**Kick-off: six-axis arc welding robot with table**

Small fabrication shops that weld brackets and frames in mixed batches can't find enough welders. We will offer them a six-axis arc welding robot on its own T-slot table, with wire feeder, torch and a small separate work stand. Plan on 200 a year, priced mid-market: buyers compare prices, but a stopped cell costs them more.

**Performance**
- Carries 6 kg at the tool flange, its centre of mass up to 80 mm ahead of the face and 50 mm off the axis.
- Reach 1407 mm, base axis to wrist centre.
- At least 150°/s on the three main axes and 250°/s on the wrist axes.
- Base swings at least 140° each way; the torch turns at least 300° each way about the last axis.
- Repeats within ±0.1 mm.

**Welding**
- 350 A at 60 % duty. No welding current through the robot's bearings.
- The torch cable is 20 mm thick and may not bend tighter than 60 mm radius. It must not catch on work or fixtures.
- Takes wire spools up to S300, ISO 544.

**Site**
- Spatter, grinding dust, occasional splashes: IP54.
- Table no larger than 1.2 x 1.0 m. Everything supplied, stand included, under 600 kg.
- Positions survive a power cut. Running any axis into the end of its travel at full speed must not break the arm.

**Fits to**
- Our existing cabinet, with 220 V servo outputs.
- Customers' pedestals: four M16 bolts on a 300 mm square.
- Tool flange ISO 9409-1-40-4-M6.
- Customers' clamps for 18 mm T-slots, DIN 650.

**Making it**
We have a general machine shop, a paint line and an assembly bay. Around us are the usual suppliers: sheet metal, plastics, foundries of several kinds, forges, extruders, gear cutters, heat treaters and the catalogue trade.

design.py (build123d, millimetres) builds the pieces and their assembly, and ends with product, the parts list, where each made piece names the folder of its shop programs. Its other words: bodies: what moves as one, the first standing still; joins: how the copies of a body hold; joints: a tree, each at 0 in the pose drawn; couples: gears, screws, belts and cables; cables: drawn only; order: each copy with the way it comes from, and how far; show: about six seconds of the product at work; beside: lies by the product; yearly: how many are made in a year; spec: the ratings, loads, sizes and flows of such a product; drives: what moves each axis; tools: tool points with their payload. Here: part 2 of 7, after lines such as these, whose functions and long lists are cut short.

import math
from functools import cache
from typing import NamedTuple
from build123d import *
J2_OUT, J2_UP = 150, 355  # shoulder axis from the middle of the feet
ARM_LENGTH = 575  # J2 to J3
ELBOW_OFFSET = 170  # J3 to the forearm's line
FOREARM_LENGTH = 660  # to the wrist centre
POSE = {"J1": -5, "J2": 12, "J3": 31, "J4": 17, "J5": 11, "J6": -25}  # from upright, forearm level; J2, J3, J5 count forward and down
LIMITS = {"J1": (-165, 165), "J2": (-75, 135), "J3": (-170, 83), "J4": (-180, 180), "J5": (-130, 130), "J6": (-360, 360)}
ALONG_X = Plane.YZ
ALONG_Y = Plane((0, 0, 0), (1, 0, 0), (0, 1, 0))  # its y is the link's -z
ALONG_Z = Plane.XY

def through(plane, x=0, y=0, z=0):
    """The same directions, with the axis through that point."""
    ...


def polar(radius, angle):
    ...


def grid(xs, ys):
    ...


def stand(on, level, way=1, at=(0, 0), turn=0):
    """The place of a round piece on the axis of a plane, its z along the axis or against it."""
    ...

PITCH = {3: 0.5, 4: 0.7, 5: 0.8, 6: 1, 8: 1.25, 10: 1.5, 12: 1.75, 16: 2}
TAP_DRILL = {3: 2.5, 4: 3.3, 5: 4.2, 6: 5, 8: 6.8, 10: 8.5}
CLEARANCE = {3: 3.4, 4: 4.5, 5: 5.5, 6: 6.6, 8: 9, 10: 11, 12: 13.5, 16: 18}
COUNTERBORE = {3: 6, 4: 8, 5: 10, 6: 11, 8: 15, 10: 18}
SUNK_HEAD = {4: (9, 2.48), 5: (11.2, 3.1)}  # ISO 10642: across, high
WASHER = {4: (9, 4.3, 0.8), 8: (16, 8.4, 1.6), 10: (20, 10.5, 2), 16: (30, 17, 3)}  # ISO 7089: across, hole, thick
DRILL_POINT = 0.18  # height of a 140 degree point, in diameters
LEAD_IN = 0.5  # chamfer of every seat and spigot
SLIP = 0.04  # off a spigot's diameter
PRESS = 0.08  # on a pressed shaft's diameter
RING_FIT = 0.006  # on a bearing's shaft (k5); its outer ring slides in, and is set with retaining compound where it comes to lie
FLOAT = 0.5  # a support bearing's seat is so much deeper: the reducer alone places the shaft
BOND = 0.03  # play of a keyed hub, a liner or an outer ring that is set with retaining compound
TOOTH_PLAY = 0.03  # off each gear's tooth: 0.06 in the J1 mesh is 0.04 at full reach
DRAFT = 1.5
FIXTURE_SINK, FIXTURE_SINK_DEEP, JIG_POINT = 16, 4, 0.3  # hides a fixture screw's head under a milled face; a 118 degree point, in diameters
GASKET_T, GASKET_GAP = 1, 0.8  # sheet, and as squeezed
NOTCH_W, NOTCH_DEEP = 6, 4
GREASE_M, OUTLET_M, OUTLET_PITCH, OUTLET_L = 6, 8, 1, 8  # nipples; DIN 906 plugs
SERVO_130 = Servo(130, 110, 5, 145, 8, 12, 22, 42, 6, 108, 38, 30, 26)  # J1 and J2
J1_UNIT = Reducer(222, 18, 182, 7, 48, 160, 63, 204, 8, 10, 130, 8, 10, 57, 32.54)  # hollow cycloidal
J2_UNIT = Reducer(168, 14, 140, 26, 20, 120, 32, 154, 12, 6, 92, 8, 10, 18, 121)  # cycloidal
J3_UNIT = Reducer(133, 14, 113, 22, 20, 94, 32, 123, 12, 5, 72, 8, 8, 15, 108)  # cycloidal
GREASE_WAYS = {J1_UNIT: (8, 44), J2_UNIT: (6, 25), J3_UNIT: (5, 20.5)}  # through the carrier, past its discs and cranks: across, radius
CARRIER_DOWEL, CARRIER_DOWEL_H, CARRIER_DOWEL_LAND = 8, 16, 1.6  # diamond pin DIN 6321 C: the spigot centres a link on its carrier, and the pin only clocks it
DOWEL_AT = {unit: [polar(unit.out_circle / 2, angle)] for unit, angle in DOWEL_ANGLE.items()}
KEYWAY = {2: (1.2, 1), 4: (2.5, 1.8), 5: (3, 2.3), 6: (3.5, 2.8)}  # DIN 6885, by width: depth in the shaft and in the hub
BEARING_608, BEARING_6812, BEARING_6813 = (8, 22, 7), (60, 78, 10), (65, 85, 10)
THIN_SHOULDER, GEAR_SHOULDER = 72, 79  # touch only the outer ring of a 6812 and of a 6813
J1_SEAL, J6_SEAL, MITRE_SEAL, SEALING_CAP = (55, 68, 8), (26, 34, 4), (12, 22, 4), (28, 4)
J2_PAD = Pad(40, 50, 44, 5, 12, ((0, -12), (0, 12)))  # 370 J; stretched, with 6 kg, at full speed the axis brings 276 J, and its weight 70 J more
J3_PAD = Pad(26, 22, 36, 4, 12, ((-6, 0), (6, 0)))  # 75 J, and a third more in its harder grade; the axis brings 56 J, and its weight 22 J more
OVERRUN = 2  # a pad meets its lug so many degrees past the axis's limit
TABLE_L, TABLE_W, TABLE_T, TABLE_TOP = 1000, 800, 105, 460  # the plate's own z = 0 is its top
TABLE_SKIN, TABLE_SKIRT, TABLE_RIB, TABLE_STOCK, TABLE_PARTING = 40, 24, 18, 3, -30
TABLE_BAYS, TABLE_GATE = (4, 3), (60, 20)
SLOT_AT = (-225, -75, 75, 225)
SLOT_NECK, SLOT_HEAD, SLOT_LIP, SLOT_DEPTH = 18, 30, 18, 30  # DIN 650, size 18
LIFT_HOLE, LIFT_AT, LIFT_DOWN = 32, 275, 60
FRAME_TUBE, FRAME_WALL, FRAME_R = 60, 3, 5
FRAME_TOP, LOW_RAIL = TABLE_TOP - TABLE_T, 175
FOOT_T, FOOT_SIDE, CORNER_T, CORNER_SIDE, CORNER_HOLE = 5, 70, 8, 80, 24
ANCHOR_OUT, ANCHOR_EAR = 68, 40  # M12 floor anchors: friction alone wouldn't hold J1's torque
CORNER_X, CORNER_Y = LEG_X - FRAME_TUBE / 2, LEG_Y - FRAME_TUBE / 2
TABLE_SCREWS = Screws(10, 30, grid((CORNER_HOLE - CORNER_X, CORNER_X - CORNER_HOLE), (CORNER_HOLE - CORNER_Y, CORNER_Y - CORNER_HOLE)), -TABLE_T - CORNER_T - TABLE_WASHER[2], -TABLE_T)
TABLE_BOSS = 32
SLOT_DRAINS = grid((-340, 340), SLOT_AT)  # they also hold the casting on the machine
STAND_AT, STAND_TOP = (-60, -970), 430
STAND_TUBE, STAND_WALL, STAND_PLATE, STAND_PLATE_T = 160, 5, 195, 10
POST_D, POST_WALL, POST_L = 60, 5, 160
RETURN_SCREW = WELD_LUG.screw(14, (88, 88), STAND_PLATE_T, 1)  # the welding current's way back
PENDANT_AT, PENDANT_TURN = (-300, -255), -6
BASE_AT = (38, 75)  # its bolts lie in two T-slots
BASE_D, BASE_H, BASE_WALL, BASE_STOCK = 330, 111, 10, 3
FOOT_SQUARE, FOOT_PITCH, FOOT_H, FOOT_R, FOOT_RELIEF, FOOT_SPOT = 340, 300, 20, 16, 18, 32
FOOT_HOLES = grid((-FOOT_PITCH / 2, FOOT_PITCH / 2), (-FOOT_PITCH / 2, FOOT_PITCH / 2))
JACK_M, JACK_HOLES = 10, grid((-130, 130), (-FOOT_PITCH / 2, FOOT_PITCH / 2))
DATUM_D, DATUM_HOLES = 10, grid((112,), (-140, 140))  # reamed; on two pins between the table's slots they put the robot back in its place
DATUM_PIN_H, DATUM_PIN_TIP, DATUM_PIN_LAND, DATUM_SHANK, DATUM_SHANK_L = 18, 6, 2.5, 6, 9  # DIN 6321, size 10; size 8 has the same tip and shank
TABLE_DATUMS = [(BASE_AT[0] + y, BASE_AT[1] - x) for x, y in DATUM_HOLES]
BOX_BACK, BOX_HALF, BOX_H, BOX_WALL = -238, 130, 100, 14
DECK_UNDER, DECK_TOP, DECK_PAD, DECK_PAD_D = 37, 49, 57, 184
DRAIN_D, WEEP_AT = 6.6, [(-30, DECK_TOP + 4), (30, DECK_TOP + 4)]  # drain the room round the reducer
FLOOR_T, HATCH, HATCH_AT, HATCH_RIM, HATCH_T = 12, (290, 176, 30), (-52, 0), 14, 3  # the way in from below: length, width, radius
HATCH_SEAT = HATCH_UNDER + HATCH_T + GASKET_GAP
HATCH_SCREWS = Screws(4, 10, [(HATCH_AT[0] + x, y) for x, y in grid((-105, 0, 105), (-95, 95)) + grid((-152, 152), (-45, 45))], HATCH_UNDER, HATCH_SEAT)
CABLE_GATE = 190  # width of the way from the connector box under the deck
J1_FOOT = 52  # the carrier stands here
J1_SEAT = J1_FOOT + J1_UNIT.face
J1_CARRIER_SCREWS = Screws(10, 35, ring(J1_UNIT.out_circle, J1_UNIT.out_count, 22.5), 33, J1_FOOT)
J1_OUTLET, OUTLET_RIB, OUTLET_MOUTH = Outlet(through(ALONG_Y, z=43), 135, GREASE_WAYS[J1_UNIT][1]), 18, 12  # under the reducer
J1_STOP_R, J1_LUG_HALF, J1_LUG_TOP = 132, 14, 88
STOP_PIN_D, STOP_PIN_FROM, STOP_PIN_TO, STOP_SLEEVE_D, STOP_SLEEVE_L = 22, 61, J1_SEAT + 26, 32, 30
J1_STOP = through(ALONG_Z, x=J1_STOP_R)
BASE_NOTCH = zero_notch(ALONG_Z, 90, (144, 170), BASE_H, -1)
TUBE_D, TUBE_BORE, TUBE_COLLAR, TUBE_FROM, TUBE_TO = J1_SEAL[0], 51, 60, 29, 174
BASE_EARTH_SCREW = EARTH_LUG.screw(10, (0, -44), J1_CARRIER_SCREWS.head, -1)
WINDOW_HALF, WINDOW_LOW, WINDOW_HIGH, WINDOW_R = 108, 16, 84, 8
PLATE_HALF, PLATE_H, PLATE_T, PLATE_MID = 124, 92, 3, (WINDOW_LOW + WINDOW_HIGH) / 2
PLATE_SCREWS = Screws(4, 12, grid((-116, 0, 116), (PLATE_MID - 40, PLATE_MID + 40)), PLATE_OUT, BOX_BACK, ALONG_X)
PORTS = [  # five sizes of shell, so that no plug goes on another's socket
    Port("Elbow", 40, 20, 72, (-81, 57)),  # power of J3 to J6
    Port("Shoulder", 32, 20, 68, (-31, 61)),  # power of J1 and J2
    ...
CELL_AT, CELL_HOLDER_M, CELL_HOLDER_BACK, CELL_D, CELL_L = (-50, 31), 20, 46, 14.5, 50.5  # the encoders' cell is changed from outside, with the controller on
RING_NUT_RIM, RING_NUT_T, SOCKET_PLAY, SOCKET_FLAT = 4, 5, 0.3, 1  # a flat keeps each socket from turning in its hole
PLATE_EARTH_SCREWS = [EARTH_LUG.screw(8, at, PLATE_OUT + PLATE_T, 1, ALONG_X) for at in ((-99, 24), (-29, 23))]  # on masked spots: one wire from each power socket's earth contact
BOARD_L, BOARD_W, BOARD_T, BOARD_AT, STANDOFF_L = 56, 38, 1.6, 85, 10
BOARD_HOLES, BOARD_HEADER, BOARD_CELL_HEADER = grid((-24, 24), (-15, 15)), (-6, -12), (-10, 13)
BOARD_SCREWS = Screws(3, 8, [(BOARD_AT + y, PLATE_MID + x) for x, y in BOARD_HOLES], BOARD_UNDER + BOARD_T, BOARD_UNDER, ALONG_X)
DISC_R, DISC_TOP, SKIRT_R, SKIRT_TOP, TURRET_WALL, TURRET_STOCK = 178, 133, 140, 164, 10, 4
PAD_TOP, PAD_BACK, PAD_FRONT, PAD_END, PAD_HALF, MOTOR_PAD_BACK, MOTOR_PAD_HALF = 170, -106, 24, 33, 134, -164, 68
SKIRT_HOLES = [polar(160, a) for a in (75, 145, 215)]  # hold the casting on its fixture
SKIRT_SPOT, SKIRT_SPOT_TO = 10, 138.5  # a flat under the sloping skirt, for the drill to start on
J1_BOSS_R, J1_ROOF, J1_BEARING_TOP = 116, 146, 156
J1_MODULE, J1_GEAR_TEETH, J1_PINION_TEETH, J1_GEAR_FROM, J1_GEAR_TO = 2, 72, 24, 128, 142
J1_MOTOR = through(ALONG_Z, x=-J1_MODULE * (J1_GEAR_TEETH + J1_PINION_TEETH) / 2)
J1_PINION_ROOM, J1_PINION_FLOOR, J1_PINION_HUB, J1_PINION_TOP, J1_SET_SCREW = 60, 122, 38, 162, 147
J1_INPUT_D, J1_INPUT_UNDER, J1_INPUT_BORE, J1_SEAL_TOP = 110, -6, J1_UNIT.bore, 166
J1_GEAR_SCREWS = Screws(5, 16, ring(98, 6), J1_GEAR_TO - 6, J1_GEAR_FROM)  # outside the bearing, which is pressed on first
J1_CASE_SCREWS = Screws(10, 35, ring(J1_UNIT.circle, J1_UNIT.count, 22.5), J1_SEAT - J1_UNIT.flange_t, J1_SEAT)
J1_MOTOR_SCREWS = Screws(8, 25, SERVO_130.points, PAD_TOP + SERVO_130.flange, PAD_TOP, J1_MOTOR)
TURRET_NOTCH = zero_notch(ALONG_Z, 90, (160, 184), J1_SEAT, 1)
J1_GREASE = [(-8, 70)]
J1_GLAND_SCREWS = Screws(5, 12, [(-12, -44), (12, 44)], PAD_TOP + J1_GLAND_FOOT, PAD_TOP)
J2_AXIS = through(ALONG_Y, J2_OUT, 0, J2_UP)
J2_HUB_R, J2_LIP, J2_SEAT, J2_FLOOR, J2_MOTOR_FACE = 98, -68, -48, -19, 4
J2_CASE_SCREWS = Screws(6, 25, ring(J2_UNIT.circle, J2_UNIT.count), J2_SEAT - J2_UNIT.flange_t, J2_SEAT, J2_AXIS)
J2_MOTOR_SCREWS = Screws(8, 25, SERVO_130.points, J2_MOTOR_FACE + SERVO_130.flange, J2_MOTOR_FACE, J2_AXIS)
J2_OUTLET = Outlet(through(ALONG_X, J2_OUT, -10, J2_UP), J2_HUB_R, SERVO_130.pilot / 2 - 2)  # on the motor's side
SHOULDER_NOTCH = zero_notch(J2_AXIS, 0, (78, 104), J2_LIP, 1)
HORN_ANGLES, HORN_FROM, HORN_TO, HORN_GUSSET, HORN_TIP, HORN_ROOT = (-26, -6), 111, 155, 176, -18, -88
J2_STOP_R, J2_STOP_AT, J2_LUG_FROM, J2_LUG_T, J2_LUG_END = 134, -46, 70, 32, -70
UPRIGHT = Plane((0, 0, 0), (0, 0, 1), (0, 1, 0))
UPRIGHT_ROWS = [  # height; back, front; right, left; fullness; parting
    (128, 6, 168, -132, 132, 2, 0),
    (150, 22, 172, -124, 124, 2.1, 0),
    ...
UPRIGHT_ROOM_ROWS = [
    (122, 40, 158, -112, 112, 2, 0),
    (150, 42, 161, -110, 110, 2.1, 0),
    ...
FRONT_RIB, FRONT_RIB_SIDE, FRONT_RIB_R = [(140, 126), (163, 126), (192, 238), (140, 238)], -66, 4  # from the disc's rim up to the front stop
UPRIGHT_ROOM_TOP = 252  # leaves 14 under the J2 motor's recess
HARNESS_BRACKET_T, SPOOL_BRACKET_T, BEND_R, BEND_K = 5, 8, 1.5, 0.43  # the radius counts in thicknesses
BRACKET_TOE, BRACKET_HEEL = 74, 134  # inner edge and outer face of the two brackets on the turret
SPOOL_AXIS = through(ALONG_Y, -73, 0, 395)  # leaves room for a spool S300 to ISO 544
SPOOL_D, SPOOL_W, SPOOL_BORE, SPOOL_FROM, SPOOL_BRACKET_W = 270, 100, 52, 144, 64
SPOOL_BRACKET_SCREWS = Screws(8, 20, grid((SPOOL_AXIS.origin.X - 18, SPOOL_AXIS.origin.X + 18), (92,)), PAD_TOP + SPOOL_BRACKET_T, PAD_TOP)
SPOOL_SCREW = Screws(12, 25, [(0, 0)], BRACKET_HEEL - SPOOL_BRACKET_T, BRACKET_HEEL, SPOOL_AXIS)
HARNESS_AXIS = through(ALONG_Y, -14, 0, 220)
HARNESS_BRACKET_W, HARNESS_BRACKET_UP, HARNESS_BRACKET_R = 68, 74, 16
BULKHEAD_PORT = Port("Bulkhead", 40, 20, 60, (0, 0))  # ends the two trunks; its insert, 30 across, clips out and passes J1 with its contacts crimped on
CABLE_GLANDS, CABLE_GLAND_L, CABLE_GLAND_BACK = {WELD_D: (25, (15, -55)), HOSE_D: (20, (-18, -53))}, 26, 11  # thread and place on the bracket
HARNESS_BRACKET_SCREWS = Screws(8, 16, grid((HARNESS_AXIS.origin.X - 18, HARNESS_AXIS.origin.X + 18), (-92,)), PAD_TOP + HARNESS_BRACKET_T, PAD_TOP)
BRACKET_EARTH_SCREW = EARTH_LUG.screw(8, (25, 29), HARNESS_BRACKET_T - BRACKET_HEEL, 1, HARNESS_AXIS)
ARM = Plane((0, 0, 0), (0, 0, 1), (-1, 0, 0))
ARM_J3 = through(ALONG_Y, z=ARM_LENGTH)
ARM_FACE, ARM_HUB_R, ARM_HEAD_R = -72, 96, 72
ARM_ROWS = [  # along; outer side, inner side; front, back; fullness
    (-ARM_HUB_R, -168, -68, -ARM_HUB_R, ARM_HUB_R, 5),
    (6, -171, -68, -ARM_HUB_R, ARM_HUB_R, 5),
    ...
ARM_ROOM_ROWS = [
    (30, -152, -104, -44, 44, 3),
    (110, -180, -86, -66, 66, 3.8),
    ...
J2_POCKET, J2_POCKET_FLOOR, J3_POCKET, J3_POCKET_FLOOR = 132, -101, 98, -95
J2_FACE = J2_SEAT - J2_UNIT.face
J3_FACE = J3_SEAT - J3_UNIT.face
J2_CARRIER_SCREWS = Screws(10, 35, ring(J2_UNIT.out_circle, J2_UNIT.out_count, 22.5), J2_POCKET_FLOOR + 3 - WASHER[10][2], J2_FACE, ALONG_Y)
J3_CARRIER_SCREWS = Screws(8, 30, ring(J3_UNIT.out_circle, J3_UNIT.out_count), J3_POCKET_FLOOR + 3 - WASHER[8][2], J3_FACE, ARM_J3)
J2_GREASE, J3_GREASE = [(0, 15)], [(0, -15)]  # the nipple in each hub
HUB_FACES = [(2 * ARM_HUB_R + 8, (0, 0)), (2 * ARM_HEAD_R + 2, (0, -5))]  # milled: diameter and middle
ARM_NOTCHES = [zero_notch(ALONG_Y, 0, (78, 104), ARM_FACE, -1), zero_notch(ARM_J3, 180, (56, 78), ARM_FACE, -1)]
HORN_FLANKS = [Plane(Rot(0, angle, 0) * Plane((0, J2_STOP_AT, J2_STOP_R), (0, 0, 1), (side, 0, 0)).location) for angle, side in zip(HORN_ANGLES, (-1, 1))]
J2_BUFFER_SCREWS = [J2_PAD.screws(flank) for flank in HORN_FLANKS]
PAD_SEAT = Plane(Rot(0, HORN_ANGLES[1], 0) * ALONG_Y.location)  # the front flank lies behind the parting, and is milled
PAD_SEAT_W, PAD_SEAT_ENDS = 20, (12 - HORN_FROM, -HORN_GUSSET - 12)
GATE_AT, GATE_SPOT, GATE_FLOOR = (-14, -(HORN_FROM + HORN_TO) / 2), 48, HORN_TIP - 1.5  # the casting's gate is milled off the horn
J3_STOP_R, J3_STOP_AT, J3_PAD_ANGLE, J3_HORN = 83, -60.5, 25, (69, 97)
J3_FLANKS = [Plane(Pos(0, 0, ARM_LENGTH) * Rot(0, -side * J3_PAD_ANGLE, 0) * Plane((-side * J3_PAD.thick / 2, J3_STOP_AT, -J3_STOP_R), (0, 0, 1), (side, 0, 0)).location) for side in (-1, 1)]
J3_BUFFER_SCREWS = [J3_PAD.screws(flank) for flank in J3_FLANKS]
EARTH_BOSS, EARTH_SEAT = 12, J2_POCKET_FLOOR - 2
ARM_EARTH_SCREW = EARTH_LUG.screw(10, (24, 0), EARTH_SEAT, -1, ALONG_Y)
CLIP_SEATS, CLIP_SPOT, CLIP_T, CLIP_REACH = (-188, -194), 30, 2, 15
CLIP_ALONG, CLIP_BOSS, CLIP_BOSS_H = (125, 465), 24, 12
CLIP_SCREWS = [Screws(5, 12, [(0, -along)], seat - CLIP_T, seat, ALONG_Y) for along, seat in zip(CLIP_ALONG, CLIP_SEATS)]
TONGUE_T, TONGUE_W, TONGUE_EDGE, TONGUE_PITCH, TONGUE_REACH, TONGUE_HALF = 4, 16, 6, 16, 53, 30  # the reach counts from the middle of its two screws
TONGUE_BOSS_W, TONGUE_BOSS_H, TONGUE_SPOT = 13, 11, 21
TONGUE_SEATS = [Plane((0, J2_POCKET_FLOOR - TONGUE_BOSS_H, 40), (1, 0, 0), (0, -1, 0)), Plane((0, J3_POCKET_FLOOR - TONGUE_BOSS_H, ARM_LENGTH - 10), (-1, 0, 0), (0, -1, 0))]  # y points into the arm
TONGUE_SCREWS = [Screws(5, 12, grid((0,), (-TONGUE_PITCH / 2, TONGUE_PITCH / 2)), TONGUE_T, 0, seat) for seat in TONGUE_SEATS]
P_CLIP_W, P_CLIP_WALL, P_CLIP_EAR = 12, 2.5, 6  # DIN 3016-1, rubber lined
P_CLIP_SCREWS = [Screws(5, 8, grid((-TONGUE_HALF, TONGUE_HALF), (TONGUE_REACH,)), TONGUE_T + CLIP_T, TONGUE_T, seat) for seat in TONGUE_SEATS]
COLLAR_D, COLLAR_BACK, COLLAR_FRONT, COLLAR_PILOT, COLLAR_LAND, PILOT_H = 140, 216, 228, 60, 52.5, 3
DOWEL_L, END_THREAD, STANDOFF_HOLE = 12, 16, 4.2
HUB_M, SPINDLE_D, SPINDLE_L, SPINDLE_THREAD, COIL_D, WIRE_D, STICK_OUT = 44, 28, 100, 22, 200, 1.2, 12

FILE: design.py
GUIDE_AT, GUIDE_HALF, GUIDE_STUD = (-137, -(COIL_D + WIRE_D) / 2), 12, 5  # the conduit's anchor, in line with the wire as it leaves the coil
PENDANT_H, SCREEN = 42, (150, 100)

# ---------------------------------------------------------------- The links' places
ON_TABLE = Pos(0, 0, TABLE_TOP)
ON_BASE = ON_TABLE * Pos(*BASE_AT) * Rot(0, 0, -90)
ON_TURRET = ON_BASE * Rot(0, 0, POSE["J1"])
ON_ARM = ON_TURRET * Pos(J2_OUT, 0, J2_UP) * Rot(0, POSE["J2"], 0)
ON_ELBOW = ON_ARM * Pos(0, 0, ARM_LENGTH) * Rot(0, POSE["J3"], 0) * Pos(0, 0, ELBOW_OFFSET)
ON_FOREARM = ON_ELBOW * Rot(POSE["J4"], 0, 0)
ON_WRIST = ON_FOREARM * Pos(FOREARM_LENGTH, 0, 0) * Rot(0, POSE["J5"], 0)
ON_FLANGE = ON_WRIST * Rot(POSE["J6"], 0, 0)
ON_STAND = Pos(*STAND_AT)
ON_PENDANT = ON_TABLE * Pos(*PENDANT_AT) * Rot(0, 0, PENDANT_TURN)


# ---------------------------------------------------------------- Lofts
def section(x, y0, y1, z0, z1, fullness, mid, slope):
    """The outline across X at x: y0 to y1 wide at height mid, z0 to z1 high. Fullness 2 is an ellipse, 3 full, 10 nearly square. Both halves lean in from mid by the slope, the draft."""
    y, half = (y0 + y1) / 2, (y1 - y0) / 2
    square = min((2 ** (-1 / fullness) - 0.707) / 0.23, 0.99)
    flank, corner = 0.39 + 0.61 * square, 0.8 + 0.2 * square
    quarter = [(1, 0), (1, flank), (corner, corner), (flank, 1), (0, 1)]
    edges = []
    for side, high, order in ((1, z1 - mid, 1), (-1, z1 - mid, -1), (-1, z0 - mid, 1), (1, z0 - mid, -1)):
        lean = min(slope * abs(high), 0.6 * half)
        edges.append(Edge.make_bezier(*[(x, y + side * u * (half - lean * v), mid + high * v) for u, v in quarter[::order]]))
    return Wire(edges)


def rounded(row, depth, how):
    """Rows that close an end over a depth: a barrel about "y" or "z" (which narrows at its tip, for draft), or "flat" with an edge of that radius."""
    x, y0, y1, z0, z1, fullness, mid = row
    y, out = (y0 + y1) / 2, []
    for f in (0.1 if how == "z" else 0.03, 0.2, 0.3, 0.4, 0.5, 0.6, 0.7, 0.8, 0.87, 0.93, 0.97, 0.99, 1):
        fy, fz = {"y": (1, f), "z": (f, 1 - (1 - f) ** 4 * 1.3), "flat": (1, 1)}[how]
        edge = abs(depth) * (1 - f) * (how == "flat")
        out.append((x + depth * (1 - math.sqrt(1 - f * f)), y + (y0 - y) * fy + edge, y + (y1 - y) * fy - edge, mid + (z0 - mid) * fz + edge, mid + (z1 - mid) * fz - edge, fullness, mid))
    return out


def even(rows):
    """Rows at even steps, on curves that pass through the given ones and never overshoot them: a loft through uneven sections bulges."""
    steps = [math.hypot(b[0] - a[0], max(abs(v - u) for u, v in zip(a[1:5], b[1:5]))) for a, b in zip(rows, rows[1:])]
    rates = [[(v - u) / h for u, v in zip(a, b)] for a, b, h in zip(rows, rows[1:], steps)]
    slopes = [rates[0], *([2 * p * q / (p + q) if p * q > 0 else 0 for p, q in zip(a, b)] for a, b in zip(rates, rates[1:])), rates[-1]]
    out, count = [], min(max(round(sum(steps) / 15), 20), 40)
    for i in range(count):
        s, k = i * sum(steps) / (count - 1), 0
        while k < len(steps) - 1 and s > steps[k]:
            s, k = s - steps[k], k + 1
        t, h = s / steps[k], steps[k]
        out.append([(1 + 2 * t) * (1 - t) ** 2 * a + t * (1 - t) ** 2 * h * p + t * t * (3 - 2 * t) * b + t * t * (t - 1) * h * q for a, b, p, q in zip(rows[k], rows[k + 1], slopes[k], slopes[k + 1])])
    return out


def body(rows, start=None, end=None, at=Plane.XY):
    """A smooth solid along a plane's X through rows (x, y0, y1, z0, z1, fullness, parting); the parting may be left off. An end is cut square, or closed by (depth, how)."""
    rows = [(*r[:6], r[6] if len(r) > 6 else (r[3] + r[4]) / 2) for r in rows]
    rows = even([*(rounded(rows[0], *start) if start else rows[:1]), *rows[1:-1], *(rounded(rows[-1], -end[0], end[1])[::-1] if end else rows[-1:])])
    near = [(rows[max(k - 1, 0)], rows[min(k + 1, len(rows) - 1)]) for k in range(len(rows))]
    steep = [min(math.hypot(1, max(abs(b[1] - a[1]), abs(b[2] - a[2])) / (b[0] - a[0])), 4) for a, b in near]
    return Solid.make_loft([at * section(*r, math.tan(math.radians(DRAFT)) * s) for r, s in zip(rows, steep)])

# ---------------------------------------------------------------- Features; each works on the part being built
def turned(profile, on=ALONG_Z, mode=Mode.ADD):
    """Revolves (radius, level) points about the axis of a plane."""
    with BuildSketch(Plane(on.origin, on.x_dir, -on.y_dir)) as half:
        Polygon(*profile, align=None)
    revolve(half.sketch, Axis(on.origin, on.z_dir), mode=mode)


def rounds(d, start, end, on=ALONG_Z, points=((0, 0),), mode=Mode.ADD):
    """Cylinders between two levels."""
    with Locations(*[on.location * Pos(*p, (start + end) / 2) for p in points]):
        Cylinder(d / 2, abs(end - start), mode=mode)


def block(xs, ys, zs, mode=Mode.ADD):
    with Locations((sum(xs) / 2, sum(ys) / 2, sum(zs) / 2)):
        Box(*(abs(b - a) for a, b in (xs, ys, zs)), mode=mode)


def prism(sketch, start, end, on=ALONG_Z, taper=0, mode=Mode.ADD):
    """Extrudes a sketch from one level to another; it narrows by the taper on the way."""
    for face in sketch.faces():
        face = on.location * Pos(0, 0, start) * face
        face = face if face.normal_at().dot(on.z_dir) * (end - start) > 0 else -face
        extrude(face, abs(end - start), taper=taper, mode=mode)


def oblong(length, width, radius, at=(0, 0)):
    with BuildSketch() as outline:
        with Locations(at):
            RectangleRounded(length, width, radius)
    return outline.sketch


def cone(d, start, end, on=ALONG_Z, at=(0, 0), mode=Mode.ADD):
    """A round boss or core with draft: d across at its start."""
    narrow = d / 2 - abs(end - start) * math.tan(math.radians(DRAFT))
    turned([(0, start), (d / 2, start), (narrow, end), (0, end)], Plane(on.from_local_coords((*at, 0)), on.x_dir, on.z_dir), mode)


def ridge(level, way, on, pull, reach=200):
    """Gives draft to an end face that lies along the pull: cuts it to a low roof, highest at the parting."""
    out = on.z_dir * way
    fall = reach * math.tan(math.radians(DRAFT))
    with BuildSketch(Plane(on.origin + on.z_dir * level, pull, Vector(pull).cross(out))) as roof:
        Polygon((-reach, -fall), (0, 0), (reach, -fall), (reach, 30), (-reach, 30), align=None)
    extrude(roof.sketch, reach, both=True, mode=Mode.SUBTRACT)


def seat(d, mouth, floor, on=ALONG_Z, mode=Mode.ADD):
    """A fitting bore with its lead-in."""
    lead = math.copysign(LEAD_IN, floor - mouth)
    turned([(0, mouth), (d / 2 + LEAD_IN, mouth), (d / 2, mouth + lead), (d / 2, floor), (0, floor)], on, mode)


def tapped(screws, until=None, mode=Mode.ADD):
    """The threads of a set of screws: blind, with the core hole two pitches deeper, or through to a level."""
    if until is not None:
        return rounds(screws.m, screws.face, until, screws.on, screws.points, mode)
    core, deep = TAP_DRILL[screws.m], screws.thread + 2 * PITCH[screws.m]
    with BuildPart() as hole:
        turned([(0, 0), (screws.m / 2, 0), (screws.m / 2, screws.thread), (core / 2, screws.thread), (core / 2, deep), (0, deep + DRILL_POINT * core)])
    with Locations(*[stand(screws.on, screws.face, screws.way, p) for p in screws.points]):
        add(hole.part, mode=mode)


def sunk_for_fixture(points, face, way, on):
    with BuildPart(mode=Mode.PRIVATE) as sink:
        turned([(0, 0), (FIXTURE_SINK / 2, 0), (FIXTURE_SINK / 2, FIXTURE_SINK_DEEP), (0, FIXTURE_SINK_DEEP + JIG_POINT * FIXTURE_SINK)])
    with Locations(*[stand(on, face, way, p) for p in points]):
        add(sink.part)


def cleared(screws, sunk_from=None, past=0, mode=Mode.ADD):
    """The clearance holes of a set of screws, counterbored from a level down to their heads."""
    rounds(CLEARANCE[screws.m], screws.head, screws.face + screws.way * past, screws.on, screws.points, mode)
    if sunk_from is not None:
        rounds(COUNTERBORE[screws.m], sunk_from, screws.head, screws.on, screws.points, mode)


def countersunk(screws, mode=Mode.ADD):
    """The holes of a set of countersunk screws, whose heads lie flush."""
    across, hole = SUNK_HEAD[screws.m][0] / 2, CLEARANCE[screws.m] / 2
    for p in screws.points:
        turned([(0, screws.head), (across, screws.head), (hole, screws.head + screws.way * (across - hole)), (hole, screws.face), (0, screws.face)], Plane(screws.on.from_local_coords((*p, 0)), screws.on.x_dir, screws.on.z_dir), mode)


def notched(notch, mode=Mode.ADD):
    (x0, y0), (x1, y1) = notch.ends
    with BuildSketch() as slot:
        with Locations(((x0 + x1) / 2, (y0 + y1) / 2)):
            SlotCenterToCenter(math.dist(*notch.ends), NOTCH_W, rotation=math.degrees(math.atan2(y1 - y0, x1 - x0)))
    prism(slot.sketch, notch.top - math.copysign(2, notch.floor - notch.top), notch.floor, notch.on, mode=mode)


def drained(outlet, mode=Mode.ADD):
    """A grease outlet with the thread of its plug."""
    r, core, start, thread = OUTLET_M / 2, (OUTLET_M - OUTLET_PITCH) / 2, outlet.mouth - 3 * outlet.way, outlet.mouth + outlet.way * (OUTLET_L + 3)
    turned([(0, start), (r, start), (r, thread), (core, thread), (core, outlet.end), (0, outlet.end)], outlet.on, mode)


def own(screws):
    """A set of screws as a round piece sees it, about its own z axis."""
    return screws._replace(on=ALONG_Z)


def keyway(bore, key, start, end):
    block((0, bore / 2 + KEYWAY[key][1]), (-key / 2, key / 2), (start, end), Mode.SUBTRACT)


def spur_outline(module, teeth):
    """Involute teeth of 20 degrees, one of them on +x."""
    pitch = module * teeth / 2
    base, root, tip = pitch * math.cos(math.radians(20)), pitch - 1.25 * module, pitch + module
    involute = lambda r: math.degrees(math.tan(math.acos(base / r)) - math.acos(base / r))
    half = lambda r: 90 / teeth - math.degrees(TOOTH_PLAY / (2 * pitch)) + involute(pitch) - involute(max(r, base))
    flank = [max(base, root), pitch, tip]
    with BuildSketch() as outline:
        with BuildLine():
            for k in range(teeth):
                middle, after = 360 * k / teeth, 360 * (k + 1) / teeth
                for side in (-1, 1):
                    ThreePointArc(*[polar(r, middle + side * half(r)) for r in flank])
                    if root < base:
                        Line(*[polar(r, middle + side * half(base)) for r in (root, base)])
                Line(polar(tip, middle - half(tip)), polar(tip, middle + half(tip)))
                Line(polar(root, middle + half(root)), polar(root, after - half(root)))
        make_face()
    return outline.sketch


# ---------------------------------------------------------------- Table and work stand
@cache
def table_casting():
    with BuildSketch() as bays:
        pitch = [(side - 2 * TABLE_SKIRT + TABLE_RIB) / count for side, count in zip((TABLE_L, TABLE_W), TABLE_BAYS)]
        with GridLocations(*pitch, *TABLE_BAYS):
            RectangleRounded(pitch[0] - TABLE_RIB, pitch[1] - TABLE_RIB, 20)
        with Locations(*TABLE_SCREWS.points):
            Circle(TABLE_BOSS / 2, mode=Mode.SUBTRACT)
    with BuildPart() as plate:
        for end in (TABLE_STOCK, -TABLE_T - TABLE_STOCK):
            prism(oblong(TABLE_L, TABLE_W, 8), TABLE_PARTING, end, taper=DRAFT)
        prism(bays.sketch, -TABLE_T - TABLE_STOCK, -TABLE_SKIN, taper=DRAFT, mode=Mode.SUBTRACT)
        fillet([edge for face in plate.faces().filter_by(Axis.Z).filter_by_position(Axis.Z, -TABLE_SKIN - 1, -TABLE_SKIN + 1) for edge in face.edges()], 6)
    return plate.part


def make_table_plate():
    with BuildPart() as plate:
        add(table_casting())
        block((-TABLE_L, TABLE_L), (-TABLE_W, TABLE_W), (-TABLE_T, 0), Mode.INTERSECT)
        block((-TABLE_GATE[0] / 2, TABLE_GATE[0] / 2), (TABLE_W / 2 - 2, TABLE_W / 2), (TABLE_PARTING, TABLE_PARTING + TABLE_GATE[1]))  # the gate's stub, milled flush
        with BuildPart(mode=Mode.SUBTRACT):
            for y in SLOT_AT:
                block((-TABLE_L, TABLE_L), (y - SLOT_NECK / 2, y + SLOT_NECK / 2), (-SLOT_LIP, 0))
                block((-TABLE_L, TABLE_L), (y - SLOT_HEAD / 2, y + SLOT_HEAD / 2), (-SLOT_DEPTH, -SLOT_LIP))
            for side in (-1, 1):  # for the lifting bars
                rounds(LIFT_HOLE, side * TABLE_W / 2, side * (TABLE_W / 2 - 2 * TABLE_SKIRT), ALONG_Y, grid((-LIFT_AT, LIFT_AT), (LIFT_DOWN,)))
            tapped(TABLE_SCREWS)
            rounds(DRAIN_D, 0, -TABLE_SKIN, points=SLOT_DRAINS)
            rounds(DATUM_SHANK, 0, -TABLE_SKIN, points=TABLE_DATUMS)
    return plate.part


def box_tube(side, wall, radius, length):
    with BuildPart() as tube:
        with BuildSketch():
            RectangleRounded(side, side, radius)
            RectangleRounded(side - 2 * wall, side - 2 * wall, radius - wall, mode=Mode.SUBTRACT)
        extrude(amount=length / 2, both=True)
    return tube.part


def make_leg():
    return box_tube(FRAME_TUBE, FRAME_WALL, FRAME_R, FRAME_TOP - FOOT_T)


def make_long_rail():
    return box_tube(FRAME_TUBE, FRAME_WALL, FRAME_R, 2 * CORNER_X)


def make_short_rail():
    return box_tube(FRAME_TUBE, FRAME_WALL, FRAME_R, 2 * CORNER_Y)


def make_foot_plate():
    with BuildPart() as foot:
        with BuildSketch():
            RectangleRounded(FOOT_SIDE, FOOT_SIDE, FRAME_R)
            with Locations(polar(ANCHOR_OUT / 2, 45)):
                SlotCenterToCenter(ANCHOR_OUT, ANCHOR_EAR, rotation=45)
            with Locations(polar(ANCHOR_OUT, 45)):
                Circle(CLEARANCE[12] / 2, mode=Mode.SUBTRACT)
        extrude(amount=FOOT_T)
        Hole(CLEARANCE[10] / 2)  # vents the leg
    return foot.part


def make_corner_plate():
    with BuildPart() as corner:
        with BuildSketch():
            Polygon((0, 0), (CORNER_SIDE, 0), (CORNER_SIDE, 12), (12, CORNER_SIDE), (0, CORNER_SIDE), align=None)
            with Locations((CORNER_HOLE, CORNER_HOLE)):
                Circle(CLEARANCE[12] / 2, mode=Mode.SUBTRACT)  # wide, for the welded frame's scatter
        extrude(amount=CORNER_T)
    return corner.part


def make_stand_column():
    return box_tube(STAND_TUBE, STAND_WALL, 2 * STAND_WALL, STAND_TOP - 2 * STAND_PLATE_T)


def make_stand_plate():
    with BuildPart() as plate:
        prism(oblong(STAND_PLATE, STAND_PLATE, 10), 0, STAND_PLATE_T)
        Hole(CLEARANCE[10] / 2)  # vents the column
        tapped(RETURN_SCREW, 0, Mode.SUBTRACT)
    return plate.part


def make_stand_post():
    with BuildPart() as post:
        rounds(POST_D, 0, POST_L)
        Hole(POST_D / 2 - POST_WALL)
    return post.part


# ---------------------------------------------------------------- Base
@cache
def base_skin():
    low, inner = -BASE_STOCK, BASE_D - 2 * BASE_WALL
    box_back = BOX_BACK - BASE_STOCK - 2
    with BuildSketch() as feet:
        RectangleRounded(FOOT_SQUARE, FOOT_SQUARE, FOOT_R)
        with PolarLocations(FOOT_SQUARE / 2 + 50 - FOOT_RELIEF, 4):
            RectangleRounded(100, 220, FOOT_R, mode=Mode.SUBTRACT)
    with BuildPart() as base:
        cone(BASE_D, low, BASE_H)
        prism(oblong(-box_back - 60, 2 * BOX_HALF + 6, 8, ((box_back - 60) / 2, 0)), low, BOX_H, taper=DRAFT)
        fillet(base.edges().filter_by_position(Axis.Z, BOX_H - 1, BOX_H + 1).filter_by(lambda e: e.center().X < -BASE_D / 2 - 10 or abs(e.center().Y) > BOX_HALF - 2), 4)
        prism(feet.sketch, low, FOOT_H + 2, taper=DRAFT)
        with BuildPart(mode=Mode.SUBTRACT):  # the room round the reducer
            cone(inner - 6, BASE_H, DECK_TOP)
            cone(DECK_PAD_D, DECK_TOP, DECK_PAD + 2, mode=Mode.SUBTRACT)
            prism(oblong(50, 2 * J1_LUG_HALF, 5, (-J1_STOP_R - 8, 0)), DECK_TOP, J1_LUG_TOP, taper=DRAFT, mode=Mode.SUBTRACT)  # J1 stop lug
            prism(oblong(OUTLET_RIB, 80, 3, (0, 122)), DECK_TOP, DECK_PAD - 3, taper=DRAFT, mode=Mode.SUBTRACT)
    return base.part


@cache
def base_core():
    """The room under the deck, between four ribs, and the connector box; both have a floor round the hatch."""
    low = -BASE_STOCK
    with BuildPart() as core:
        cone(BASE_D - 2 * BASE_WALL, low, DECK_UNDER)
        fillet(core.edges().sort_by(Axis.Z)[-1], 4)
        cone(DECK_PAD_D - 20, DECK_UNDER, J1_CARRIER_SCREWS.head - 2, mode=Mode.SUBTRACT)
        for angle in (45, 135, 225, 315):
            prism(Rot(0, 0, angle) * oblong(86, BASE_WALL, 3, (129, 0)), DECK_UNDER, FLOOR_T - 2, taper=DRAFT, mode=Mode.SUBTRACT)
        prism(oblong(OUTLET_RIB, 90, 3, (0, 120)), DECK_UNDER, J1_CARRIER_SCREWS.head, taper=DRAFT, mode=Mode.SUBTRACT)
        with BuildPart() as box:
            prism(oblong(104, 2 * (BOX_HALF - BASE_WALL), 8, (BOX_BACK + BOX_WALL + 52, 0)), low, BOX_H - BASE_WALL, taper=DRAFT)
            fillet(box.faces().sort_by(Axis.Z)[-1].edges(), 4)
            turned([(0, low), (BASE_D / 2 - 2.5, low), (BASE_D / 2 + 0.5, BOX_H), (0, BOX_H)], mode=Mode.SUBTRACT)
            prism(oblong(64, CABLE_GATE, 5, (-BASE_D / 2 + 14, 0)), low, DECK_UNDER - 3, taper=DRAFT)
        with BuildPart(mode=Mode.SUBTRACT):
            block((-300, 300), (-300, 300), (low, FLOOR_T))
            prism(oblong(*HATCH, HATCH_AT), low, FLOOR_T, mode=Mode.SUBTRACT)
    return core.part


def hatch_outline(play=0):
    length, width, radius = HATCH
    return oblong(length + 2 * (HATCH_RIM + play), width + 2 * (HATCH_RIM + play), radius + HATCH_RIM + play, HATCH_AT)


def make_base():
    with BuildPart() as base:
        add(base_skin())
        add(base_core(), mode=Mode.SUBTRACT)
        with BuildPart(mode=Mode.SUBTRACT):  # from below
            block((-300, 300), (-300, 300), (-10, 0))
            prism(hatch_outline(0.5), 0, HATCH_SEAT)
            tapped(HATCH_SCREWS, FLOOR_T)
            rounds(DATUM_D, 0, FOOT_H + 3, points=DATUM_HOLES)
            rounds(DECK_PAD_D - 20, 20, J1_CARRIER_SCREWS.head)
            cleared(J1_CARRIER_SCREWS)
            tapped(BASE_EARTH_SCREW)
            rounds(CLEARANCE[16], 0, FOOT_H, points=FOOT_HOLES)
            rounds(JACK_M, 0, FOOT_H + 3, points=JACK_HOLES)
        with BuildPart(mode=Mode.SUBTRACT):  # from above
            rounds(DECK_PAD_D + 4, DECK_PAD, DECK_PAD + 5)
            seat(J1_UNIT.output, DECK_PAD, J1_FOOT)
            seat(TUBE_D, J1_FOOT, J1_CARRIER_SCREWS.head)
            rounds(FOOT_SPOT, FOOT_H, FOOT_H + 5, points=FOOT_HOLES)
            rounds(CARRIER_DOWEL, J1_CARRIER_SCREWS.head, J1_FOOT, points=DOWEL_AT[J1_UNIT])
            rounds(GREASE_WAYS[J1_UNIT][0], J1_FOOT, J1_OUTLET.on.origin.Z - 4, points=[(0, J1_OUTLET.end)])
            notched(BASE_NOTCH)
        with BuildPart(mode=Mode.SUBTRACT):  # from the rear
            block((BOX_BACK - 10, BOX_BACK), (-200, 200), (-10, BASE_H))
            prism(oblong(2 * WINDOW_HALF, WINDOW_HIGH - WINDOW_LOW, WINDOW_R, (0, PLATE_MID)), BOX_BACK, BOX_BACK + BOX_WALL + 4, ALONG_X)
            tapped(PLATE_SCREWS)
        with BuildPart(mode=Mode.SUBTRACT):  # through the drum
            drained(J1_OUTLET)
            rounds(OUTLET_MOUTH, J1_OUTLET.mouth, BASE_D / 2, J1_OUTLET.on)
            rounds(DRAIN_D, BASE_D / 2 - 24, BASE_D / 2, ALONG_X, WEEP_AT)
    return base.part


def make_bottom_cover():
    with BuildPart() as cover:
        prism(hatch_outline(), 0, HATCH_T)
        countersunk(HATCH_SCREWS._replace(head=0, face=HATCH_T), Mode.SUBTRACT)
    return cover.part


def make_bottom_gasket():
    with BuildPart() as gasket:
        with BuildSketch():
            add(hatch_outline())
            add(oblong(*HATCH, HATCH_AT), mode=Mode.SUBTRACT)
            with Locations(*HATCH_SCREWS.points):
                Circle(CLEARANCE[4] / 2, mode=Mode.SUBTRACT)
        extrude(amount=GASKET_T)
    return gasket.part


def socket_hole(m):
    with BuildSketch() as hole:
        Circle((m + SOCKET_PLAY) / 2)
        with Locations((0, (m + SOCKET_PLAY) / 2)):
            Rectangle(m, 2 * SOCKET_FLAT, mode=Mode.SUBTRACT)
    return hole.sketch


def make_connector_plate():
    with BuildPart() as plate:
        with BuildSketch():
            RectangleRounded(2 * PLATE_HALF, PLATE_H, 5)
            earths = [(screws.m, screws.points) for screws in PLATE_EARTH_SCREWS]
            for d, points in ((CLEARANCE[4], PLATE_SCREWS.points), (CELL_HOLDER_M + SOCKET_PLAY, [CELL_AT]), (STANDOFF_HOLE, BOARD_SCREWS.points), *earths):
                with Locations(*[(y, z - PLATE_MID) for y, z in points]):
                    Circle(d / 2, mode=Mode.SUBTRACT)
            for port in PORTS:
                with Locations((port.at[0], port.at[1] - PLATE_MID)):
                    add(socket_hole(port.m), mode=Mode.SUBTRACT)
        extrude(amount=PLATE_T)
    return plate.part


def make_plate_gasket():
    with BuildPart() as gasket:
        with BuildSketch():
            RectangleRounded(2 * PLATE_HALF, PLATE_H, 5)
            RectangleRounded(2 * WINDOW_HALF, WINDOW_HIGH - WINDOW_LOW, WINDOW_R, mode=Mode.SUBTRACT)
            with Locations(*[(y, z - PLATE_MID) for y, z in PLATE_SCREWS.points]):
                Circle(CLEARANCE[4] / 2, mode=Mode.SUBTRACT)
        extrude(amount=GASKET_T)
    return gasket.part


def make_battery_board():
    with BuildPart() as board:
        with BuildSketch():
            Rectangle(BOARD_L, BOARD_W)
            with Locations(*BOARD_HOLES):
                Circle(1.6, mode=Mode.SUBTRACT)
        extrude(amount=BOARD_T)
    return board.part


def cable_tube_profile():
    """Pressed into the deck; the J1 seal runs on its top."""
    r, press, collar = TUBE_D / 2, (TUBE_D + PRESS) / 2, J1_CARRIER_SCREWS.head
    return [(r - 1.2, TUBE_TO), (r - 0.03, TUBE_TO - 3), (r - 0.03, J1_FOOT + 1), (press, J1_FOOT), (press, collar), (TUBE_COLLAR / 2, collar), (TUBE_COLLAR / 2, TUBE_FROM)]


def bore_profile(d, start, end):
    """A bore with a lead-in at both ends."""
    lead = math.copysign(LEAD_IN, end - start)
    return [(d / 2 + LEAD_IN, start), (d / 2, start + lead), (d / 2, end - lead), (d / 2 + LEAD_IN, end)]


def make_cable_tube():
    with BuildPart() as tube:
        turned(cable_tube_profile() + bore_profile(TUBE_BORE, TUBE_FROM, TUBE_TO))
    return tube.part


def stop_pin_profile():
    r = (STOP_PIN_D + PRESS / 2) / 2
    return [(r - 0.6, STOP_PIN_TO), (r, STOP_PIN_TO - 2), (r, STOP_PIN_FROM + 2), (r - 0.6, STOP_PIN_FROM)]


def make_stop_pin():
    with BuildPart() as pin:
        turned([(0, STOP_PIN_TO), *stop_pin_profile(), (0, STOP_PIN_FROM)])
    return pin.part


# ---------------------------------------------------------------- Turret
PULL_Y, PULL_Z = (0, 1, 0), (0, 0, 1)

@cache
def turret_skin():
    with BuildPart() as pads:  # for the J1 motor and the two brackets
        for back, front, half in ((PAD_BACK, PAD_FRONT, PAD_HALF), (MOTOR_PAD_BACK, PAD_END - 2.5, MOTOR_PAD_HALF)):
            with BuildSketch() as outline:
                lean = half * math.tan(math.radians(DRAFT))
                Polygon((back - lean, 0), (back, -half), (front, -half), (front + lean, 0), (front, half), (back, half), align=None)
                fillet(outline.vertices().filter_by(lambda v: abs(v.Y) > 1), 16)
            prism(outline.sketch, J1_SEAT + 10, PAD_TOP + 8)
        ridge(PAD_TOP + 5.5, 1, ALONG_Z, PULL_Y)
    with BuildSketch() as rib_outline:
        Polygon(*FRONT_RIB, align=None)
    with BuildPart() as rib:
        prism(rib_outline.sketch, 0, -FRONT_RIB_SIDE, Plane.XZ, DRAFT)
        fillet(rib.faces().sort_by(Axis.Y)[0].edges().sort_by(Axis.X)[-1], FRONT_RIB_R)
    with BuildPart() as turret:
        turned([(0, J1_SEAT - TURRET_STOCK), (DISC_R - TURRET_WALL, J1_SEAT - TURRET_STOCK), (DISC_R - 2, J1_SEAT - 2), (DISC_R, J1_SEAT), (DISC_R, DISC_TOP - 2), (DISC_R - 5, DISC_TOP + 3), (SKIRT_R + 12, SKIRT_TOP - 9), (SKIRT_R, SKIRT_TOP - 2), (0, SKIRT_TOP + 7)])
        add(pads.part)
        add(body(UPRIGHT_ROWS, end=(J2_HUB_R, "z"), at=UPRIGHT))
        add(rib.part)
        tip = J2_STOP_R + J2_PAD.radial / 2
        for side, limit, flank in zip((-1, 1), LIMITS["J2"], HORN_ANGLES):  # the J2 stops, each square to its pad
            lug = oblong(tip - J2_LUG_FROM, J2_LUG_T, 4, ((tip + J2_LUG_FROM) / 2, side * (J2_PAD.thick - 0.5 + J2_LUG_T / 2)))
            prism(Rot(0, 0, limit + side * OVERRUN + flank - 90) * lug, 0, J2_LUG_END, J2_AXIS, DRAFT)
    return turret.part


@cache
def turret_cores():
    """The room under the skirt and in the upright with the gear chamber, and the J2 bore; each with its prints."""
    rim, low = DISC_R - TURRET_WALL, J1_SEAT - TURRET_STOCK
    with BuildPart() as under:
        turned([(0, low - 45), (rim, low - 45), (rim, DISC_TOP - 5), (SKIRT_R - 4, SKIRT_TOP - TURRET_WALL - 2), (0, SKIRT_TOP - TURRET_WALL - 2)])
        add(body(UPRIGHT_ROOM_ROWS, at=UPRIGHT))
        block((0, 250), (-100, 100), (UPRIGHT_ROOM_TOP, J2_UP), Mode.SUBTRACT)
        with BuildPart(mode=Mode.SUBTRACT):
            rounds(2 * J1_BOSS_R, low, PAD_TOP)
            rounds(J1_PINION_ROOM + 20, low, PAD_TOP, J1_MOTOR)
            rounds(2 * MOTOR_PAD_HALF + 30, J1_ROOF, PAD_TOP, J1_MOTOR)
            rounds(24, J1_ROOF, PAD_TOP, points=SPOOL_BRACKET_SCREWS.points)
            block((J1_BOSS_R - 5, DISC_R), (-STOP_PIN_D, STOP_PIN_D), (low, STOP_PIN_TO + 6))  # carries the J1 stop pin
        rounds(J1_UNIT.body - 8, low - 1, J1_ROOF - 4)
        for axis, d, floor in ((ALONG_Z, J1_SEAL[1] - 16, low), (J1_MOTOR, J1_PINION_ROOM - 8, J1_PINION_FLOOR + 4)):
            turned([(0, floor), (d / 2, floor), (d / 2, PAD_TOP + 30), (0, PAD_TOP + 36)], axis)
        ridge(low - 36, -1, ALONG_Z, PULL_Y)
    with BuildPart() as hub:
        wide, narrow = J2_UNIT.body / 2 - 4, SERVO_130.pilot / 2 - 4
        turned([(0, -110), (wide + 12, -110), (wide + 14, J2_SEAT - 12), (wide + 14, J2_SEAT - 4), (wide, J2_SEAT - 4), (wide, J2_FLOOR - 4), (narrow, J2_FLOOR - 4), (narrow, 0), (narrow - 1.5, 45), (0, 45)], J2_AXIS)
    return under.part, hub.part


def make_turret():
    with BuildPart() as turret:
        add(turret_skin())
        for core in turret_cores():
            add(core, mode=Mode.SUBTRACT)
        with BuildPart(mode=Mode.SUBTRACT):  # from below
            rounds(2 * DISC_R + 4, J1_SEAT - 10, J1_SEAT)
            rounds(SKIRT_SPOT, J1_SEAT, SKIRT_SPOT_TO, points=SKIRT_HOLES)
            rounds(DRAIN_D, SKIRT_SPOT_TO, SKIRT_TOP, points=SKIRT_HOLES)
            seat(J1_UNIT.body, J1_SEAT, J1_ROOF)
            seat(BEARING_6813[1] + BOND, J1_ROOF, J1_BEARING_TOP + FLOAT)
            rounds(GEAR_SHOULDER, J1_ROOF, J1_BEARING_TOP + FLOAT + 1)
            seat(J1_SEAL[1], J1_BEARING_TOP + FLOAT + 1, J1_SEAL_TOP)
            rounds(TUBE_D + 2, J1_SEAL_TOP, PAD_TOP)
            tapped(J1_CASE_SCREWS)
            seat(STOP_PIN_D, J1_SEAT, STOP_PIN_TO, J1_STOP)
            notched(TURRET_NOTCH)
        with BuildPart(mode=Mode.SUBTRACT):  # from above
            block((-DISC_R, PAD_END), (-DISC_R, DISC_R), (PAD_TOP, PAD_TOP + 10))
            seat(SERVO_130.pilot, PAD_TOP, PAD_TOP - SERVO_130.pilot_h - 1, J1_MOTOR)
            rounds(J1_PINION_ROOM, PAD_TOP, J1_PINION_FLOOR, J1_MOTOR)
            tapped(J1_MOTOR_SCREWS)
            tapped(SPOOL_BRACKET_SCREWS)
            tapped(HARNESS_BRACKET_SCREWS)
            tapped(J1_GLAND_SCREWS)
            rounds(GREASE_M, PAD_TOP, J1_ROOF, points=J1_GREASE)
        with BuildPart(mode=Mode.SUBTRACT):  # from the right
            rounds(2 * J2_HUB_R + 12, J2_LIP - 10, J2_LIP, J2_AXIS)
            rounds(J2_UNIT.flange + 2, J2_LIP, J2_SEAT, J2_AXIS)
            seat(J2_UNIT.body, J2_SEAT, J2_FLOOR, J2_AXIS)
            tapped(J2_CASE_SCREWS)
            notched(SHOULDER_NOTCH)
        with BuildPart(mode=Mode.SUBTRACT):  # from the left
            rounds(2 * J2_HUB_R - 18, J2_MOTOR_FACE, 40, J2_AXIS)
            seat(SERVO_130.pilot, J2_MOTOR_FACE, J2_FLOOR, J2_AXIS)  # bored in line with the reducer's seat
            tapped(J2_MOTOR_SCREWS)
        drained(J2_OUTLET, Mode.SUBTRACT)
    return turret.part


def centre_gear_profile():
    """The blank: its hub runs in the turret's bearing, and its spigot sits in the reducer's input."""
    tip, hub, spigot = J1_MODULE * (J1_GEAR_TEETH / 2 + 1), (BEARING_6813[0] + RING_FIT) / 2, (J1_INPUT_BORE + 8 - SLIP) / 2
    return [
        (hub - LEAD_IN, J1_BEARING_TOP), (hub, J1_BEARING_TOP - LEAD_IN), (hub, J1_ROOF), (hub + 2, J1_ROOF), (hub + 2, J1_GEAR_TO), (tip, J1_GEAR_TO),
        (tip, J1_GEAR_FROM), (spigot, J1_GEAR_FROM), (spigot, J1_GEAR_FROM - PILOT_H + LEAD_IN), (spigot - LEAD_IN, J1_GEAR_FROM - PILOT_H),
    ]


def toothed(module, teeth, start, end):
    """Cuts the teeth into a turned blank."""
    with BuildSketch() as gaps:
        Circle(module * (teeth / 2 + 2))
        add(spur_outline(module, teeth), mode=Mode.SUBTRACT)
    prism(gaps.sketch, start, end, mode=Mode.SUBTRACT)


def make_centre_gear():
    with BuildPart() as gear:
        turned(centre_gear_profile() + bore_profile(J1_INPUT_BORE, J1_GEAR_FROM - PILOT_H, J1_BEARING_TOP))
        cleared(J1_GEAR_SCREWS, J1_GEAR_TO, mode=Mode.SUBTRACT)
        toothed(J1_MODULE, J1_GEAR_TEETH, J1_GEAR_FROM, J1_GEAR_TO)
    return gear.part


def j1_pinion_profile():
    tip, hub = J1_MODULE * (J1_PINION_TEETH / 2 + 1), J1_PINION_HUB / 2
    return [(hub - LEAD_IN, J1_PINION_TOP), (hub, J1_PINION_TOP - LEAD_IN), (hub, J1_GEAR_TO + 1), (tip, J1_GEAR_TO + 1), (tip, J1_GEAR_FROM)]


def make_j1_pinion():
    with BuildPart() as pinion:
        turned(j1_pinion_profile() + bore_profile(SERVO_130.shaft + BOND, J1_GEAR_FROM, J1_PINION_TOP))
        keyway(SERVO_130.shaft, SERVO_130.key, J1_GEAR_FROM, J1_PINION_TOP)
        rounds(5, 0, J1_PINION_HUB, through(ALONG_X, z=J1_SET_SCREW), mode=Mode.SUBTRACT)  # set screw on the key
        toothed(J1_MODULE, J1_PINION_TEETH, J1_GEAR_FROM, J1_GEAR_TO + 1)
    return pinion.part


def angle_bracket(axis, width, head, holes, screws, side):
    """A foot on the turret's pad and an upright; its head and its holes are sketches about an axis."""
    x, top, thick = axis.origin.X, axis.origin.Z, screws.head - screws.face
    inner = BRACKET_HEEL - thick
    with BuildPart() as bracket:
        with BuildSketch(through(ALONG_X, x=x)) as section:
            corners = [(BRACKET_TOE, 0), (BRACKET_HEEL, 0), (BRACKET_HEEL, top - PAD_TOP), (inner, top - PAD_TOP), (inner, thick), (BRACKET_TOE, thick)]
            Polygon(*[(side * y, PAD_TOP + z) for y, z in corners], align=None)
            fillet(section.vertices().sort_by_distance((side * inner, PAD_TOP + thick))[0], BEND_R * thick)
            fillet(section.vertices().sort_by_distance((side * BRACKET_HEEL, PAD_TOP))[0], (BEND_R + 1) * thick)
        extrude(amount=width / 2, both=True)
        prism(head, side * inner, side * BRACKET_HEEL, axis)
        prism(holes, side * inner, side * BRACKET_HEEL, axis, mode=Mode.SUBTRACT)
        cleared(screws, mode=Mode.SUBTRACT)
    return bracket.part


def spool_bracket_head():
    with BuildSketch() as head:
        Circle(SPOOL_BRACKET_W / 2)
    with BuildSketch() as hole:
        Circle(CLEARANCE[SPOOL_SCREW.m] / 2)
    return head.sketch, hole.sketch


def make_spool_bracket():
    return angle_bracket(SPOOL_AXIS, SPOOL_BRACKET_W, *spool_bracket_head(), SPOOL_BRACKET_SCREWS, 1)


def harness_bracket_head():
    with BuildSketch() as holes:
        add(socket_hole(BULKHEAD_PORT.m))
        for m, at in CABLE_GLANDS.values():
            with Locations(at):
                Circle((m + SOCKET_PLAY) / 2)
    return oblong(HARNESS_BRACKET_W, HARNESS_BRACKET_UP + HARNESS_BRACKET_R, HARNESS_BRACKET_R, (0, (HARNESS_BRACKET_R - HARNESS_BRACKET_UP) / 2)), holes.sketch


def make_harness_bracket():
    with BuildPart() as bracket:
        add(angle_bracket(HARNESS_AXIS, HARNESS_BRACKET_W, *harness_bracket_head(), HARNESS_BRACKET_SCREWS, -1))
        tapped(BRACKET_EARTH_SCREW, -BRACKET_HEEL, Mode.SUBTRACT)
    return bracket.part


# ---------------------------------------------------------------- Lower arm
@cache
def arm_skin():
    with BuildPart() as arm:
        head = ARM_ROWS[-1]
        add(body([*ARM_ROWS[:-1], (ARM_LENGTH - 3, head[1] - 4, *head[2:]), head], start=(ARM_HUB_R, "y"), end=(ARM_HEAD_R, "y"), at=ARM))
        with BuildSketch() as gusseted:
            Polygon((HORN_ROOT, HORN_FROM), (HORN_TIP, HORN_FROM), (HORN_TIP, HORN_TO), (ARM_FACE - 4, HORN_GUSSET), (HORN_ROOT, HORN_GUSSET), align=None)
            fillet(gusseted.vertices().filter_by(lambda v: v.X > HORN_ROOT + 1), 4)
        with BuildPart():  # the horn that stops J2
            prism(gusseted.sketch, 0, -HORN_GUSSET / 2, ALONG_X, DRAFT)
            split(bisect_by=HORN_FLANKS[0], keep=Keep.BOTTOM)
            split(bisect_by=Plane(Rot(0, HORN_ANGLES[0], 0) * Pos(0, 0, HORN_TO + 2)), keep=Keep.BOTTOM)
        tip = J3_STOP_AT + J3_PAD.axial / 2
        for side, flank in zip((-1, 1), J3_FLANKS):
            with BuildPart():  # half of the horn that stops J3
                prism(oblong(tip - HORN_ROOT, J3_HORN[1] - J3_HORN[0], 2, ((tip + HORN_ROOT) / 2, ARM_LENGTH - sum(J3_HORN) / 2)), 0, side * J3_PAD.thick, ALONG_X, DRAFT)
                split(bisect_by=flank, keep=Keep.BOTTOM)
                split(bisect_by=Plane(flank.origin, z_dir=flank.x_dir).offset(-J3_PAD.radial / 2))
    return arm.part


@cache
def arm_core():
    """The hollow for the harness, open into both screw pockets, with a print at each."""
    with BuildPart() as core:
        add(body(ARM_ROOM_ROWS, at=ARM))
        for axis, d, floor in ((ALONG_Y, J2_POCKET, J2_POCKET_FLOOR), (ARM_J3, J3_POCKET, J3_POCKET_FLOOR)):
            turned([(0, floor), (d / 2 - 6, floor), (d / 2 - 3, floor - 1.5), (d / 2 - 1.5, floor - 6), (d / 2, -200), (d / 2, -226), (0, -232)], axis)
        block((-ARM_HUB_R, 16), (ARM_FACE, HORN_ROOT - 6), (HORN_FROM - 12, HORN_GUSSET + 12), Mode.SUBTRACT)  # bosses
        for screws, level in zip(CLIP_SCREWS, CLIP_SEATS):
            cone(CLIP_BOSS, level - 4, level + CLIP_BOSS_H, ALONG_Y, screws.points[0], Mode.SUBTRACT)
        for on in TONGUE_SEATS:
            prism(oblong(TONGUE_BOSS_W, TONGUE_PITCH + TONGUE_BOSS_W, 6), -2 * TONGUE_BOSS_H, 2, on, mode=Mode.SUBTRACT)
        rounds(EARTH_BOSS, J2_POCKET_FLOOR, EARTH_SEAT - 2, ALONG_Y, ARM_EARTH_SCREW.points, Mode.SUBTRACT)
    return core.part


def make_lower_arm():
    hubs = ((ALONG_Y, J2_GREASE, J2_UNIT, J2_FACE, J2_CARRIER_SCREWS), (ARM_J3, J3_GREASE, J3_UNIT, J3_FACE, J3_CARRIER_SCREWS))
    with BuildPart() as arm:
        add(arm_skin())
        add(arm_core(), mode=Mode.SUBTRACT)
        with BuildPart(mode=Mode.SUBTRACT):  # from the inner side
            for (axis, grease, unit, face, screws), (d, middle), notch in zip(hubs, HUB_FACES, ARM_NOTCHES):
                rounds(d, ARM_FACE + 10, ARM_FACE, axis, [middle])
                seat(unit.output, ARM_FACE, face, axis)
                cleared(screws)
                rounds(CARRIER_DOWEL, face, screws.head - 6, axis, DOWEL_AT[unit])
                rounds(GREASE_M, face, screws.head - 4, axis, grease)
                sunk_for_fixture(grease, face, -1, axis)
                notched(notch)
            with BuildSketch(PAD_SEAT.offset(ARM_FACE)):
                with Locations((PAD_SEAT_W / 2, sum(PAD_SEAT_ENDS) / 2)):
                    Rectangle(PAD_SEAT_W, PAD_SEAT_ENDS[0] - PAD_SEAT_ENDS[1])
            extrude(amount=HORN_TIP - ARM_FACE + 1)
            rounds(GATE_SPOT, HORN_TIP + 1, GATE_FLOOR, ALONG_Y, [GATE_AT])
        with BuildPart(mode=Mode.SUBTRACT):  # from the outer side
            for *_, screws in hubs:
                rounds(WASHER[screws.m][0] + 1, screws.head - 9, screws.under_washer, screws.on, screws.points)
            rounds(EARTH_BOSS + 3, EARTH_SEAT - 3, EARTH_SEAT, ALONG_Y, ARM_EARTH_SCREW.points)
            tapped(ARM_EARTH_SCREW)
            for screws, level in zip(CLIP_SCREWS, CLIP_SEATS):
                rounds(CLIP_SPOT, -205, level, ALONG_Y, screws.points)
                tapped(screws, level + CLIP_BOSS_H)
            for screws in TONGUE_SCREWS:
                rounds(TONGUE_SPOT, 0, 3, screws.on, screws.points)
                tapped(screws)
        for screws in J2_BUFFER_SCREWS + J3_BUFFER_SCREWS:
            tapped(screws, mode=Mode.SUBTRACT)
    return arm.part


def make_harness_carrier():
    tail = -TONGUE_PITCH / 2 - TONGUE_EDGE - 1
    with BuildPart() as carrier:
        with BuildSketch() as outline:
            with Locations((0, (tail + TONGUE_REACH) / 2)):
                Rectangle(TONGUE_W, TONGUE_REACH - tail)
            with Locations((0, TONGUE_REACH)):
                Rectangle(2 * (TONGUE_HALF + TONGUE_EDGE), P_CLIP_W + 2)
            fillet(outline.vertices(), 5)
        extrude(amount=TONGUE_T)
        cleared(own(TONGUE_SCREWS[0]), mode=Mode.SUBTRACT)
        tapped(own(P_CLIP_SCREWS[0]), 0, Mode.SUBTRACT)
    return carrier.part
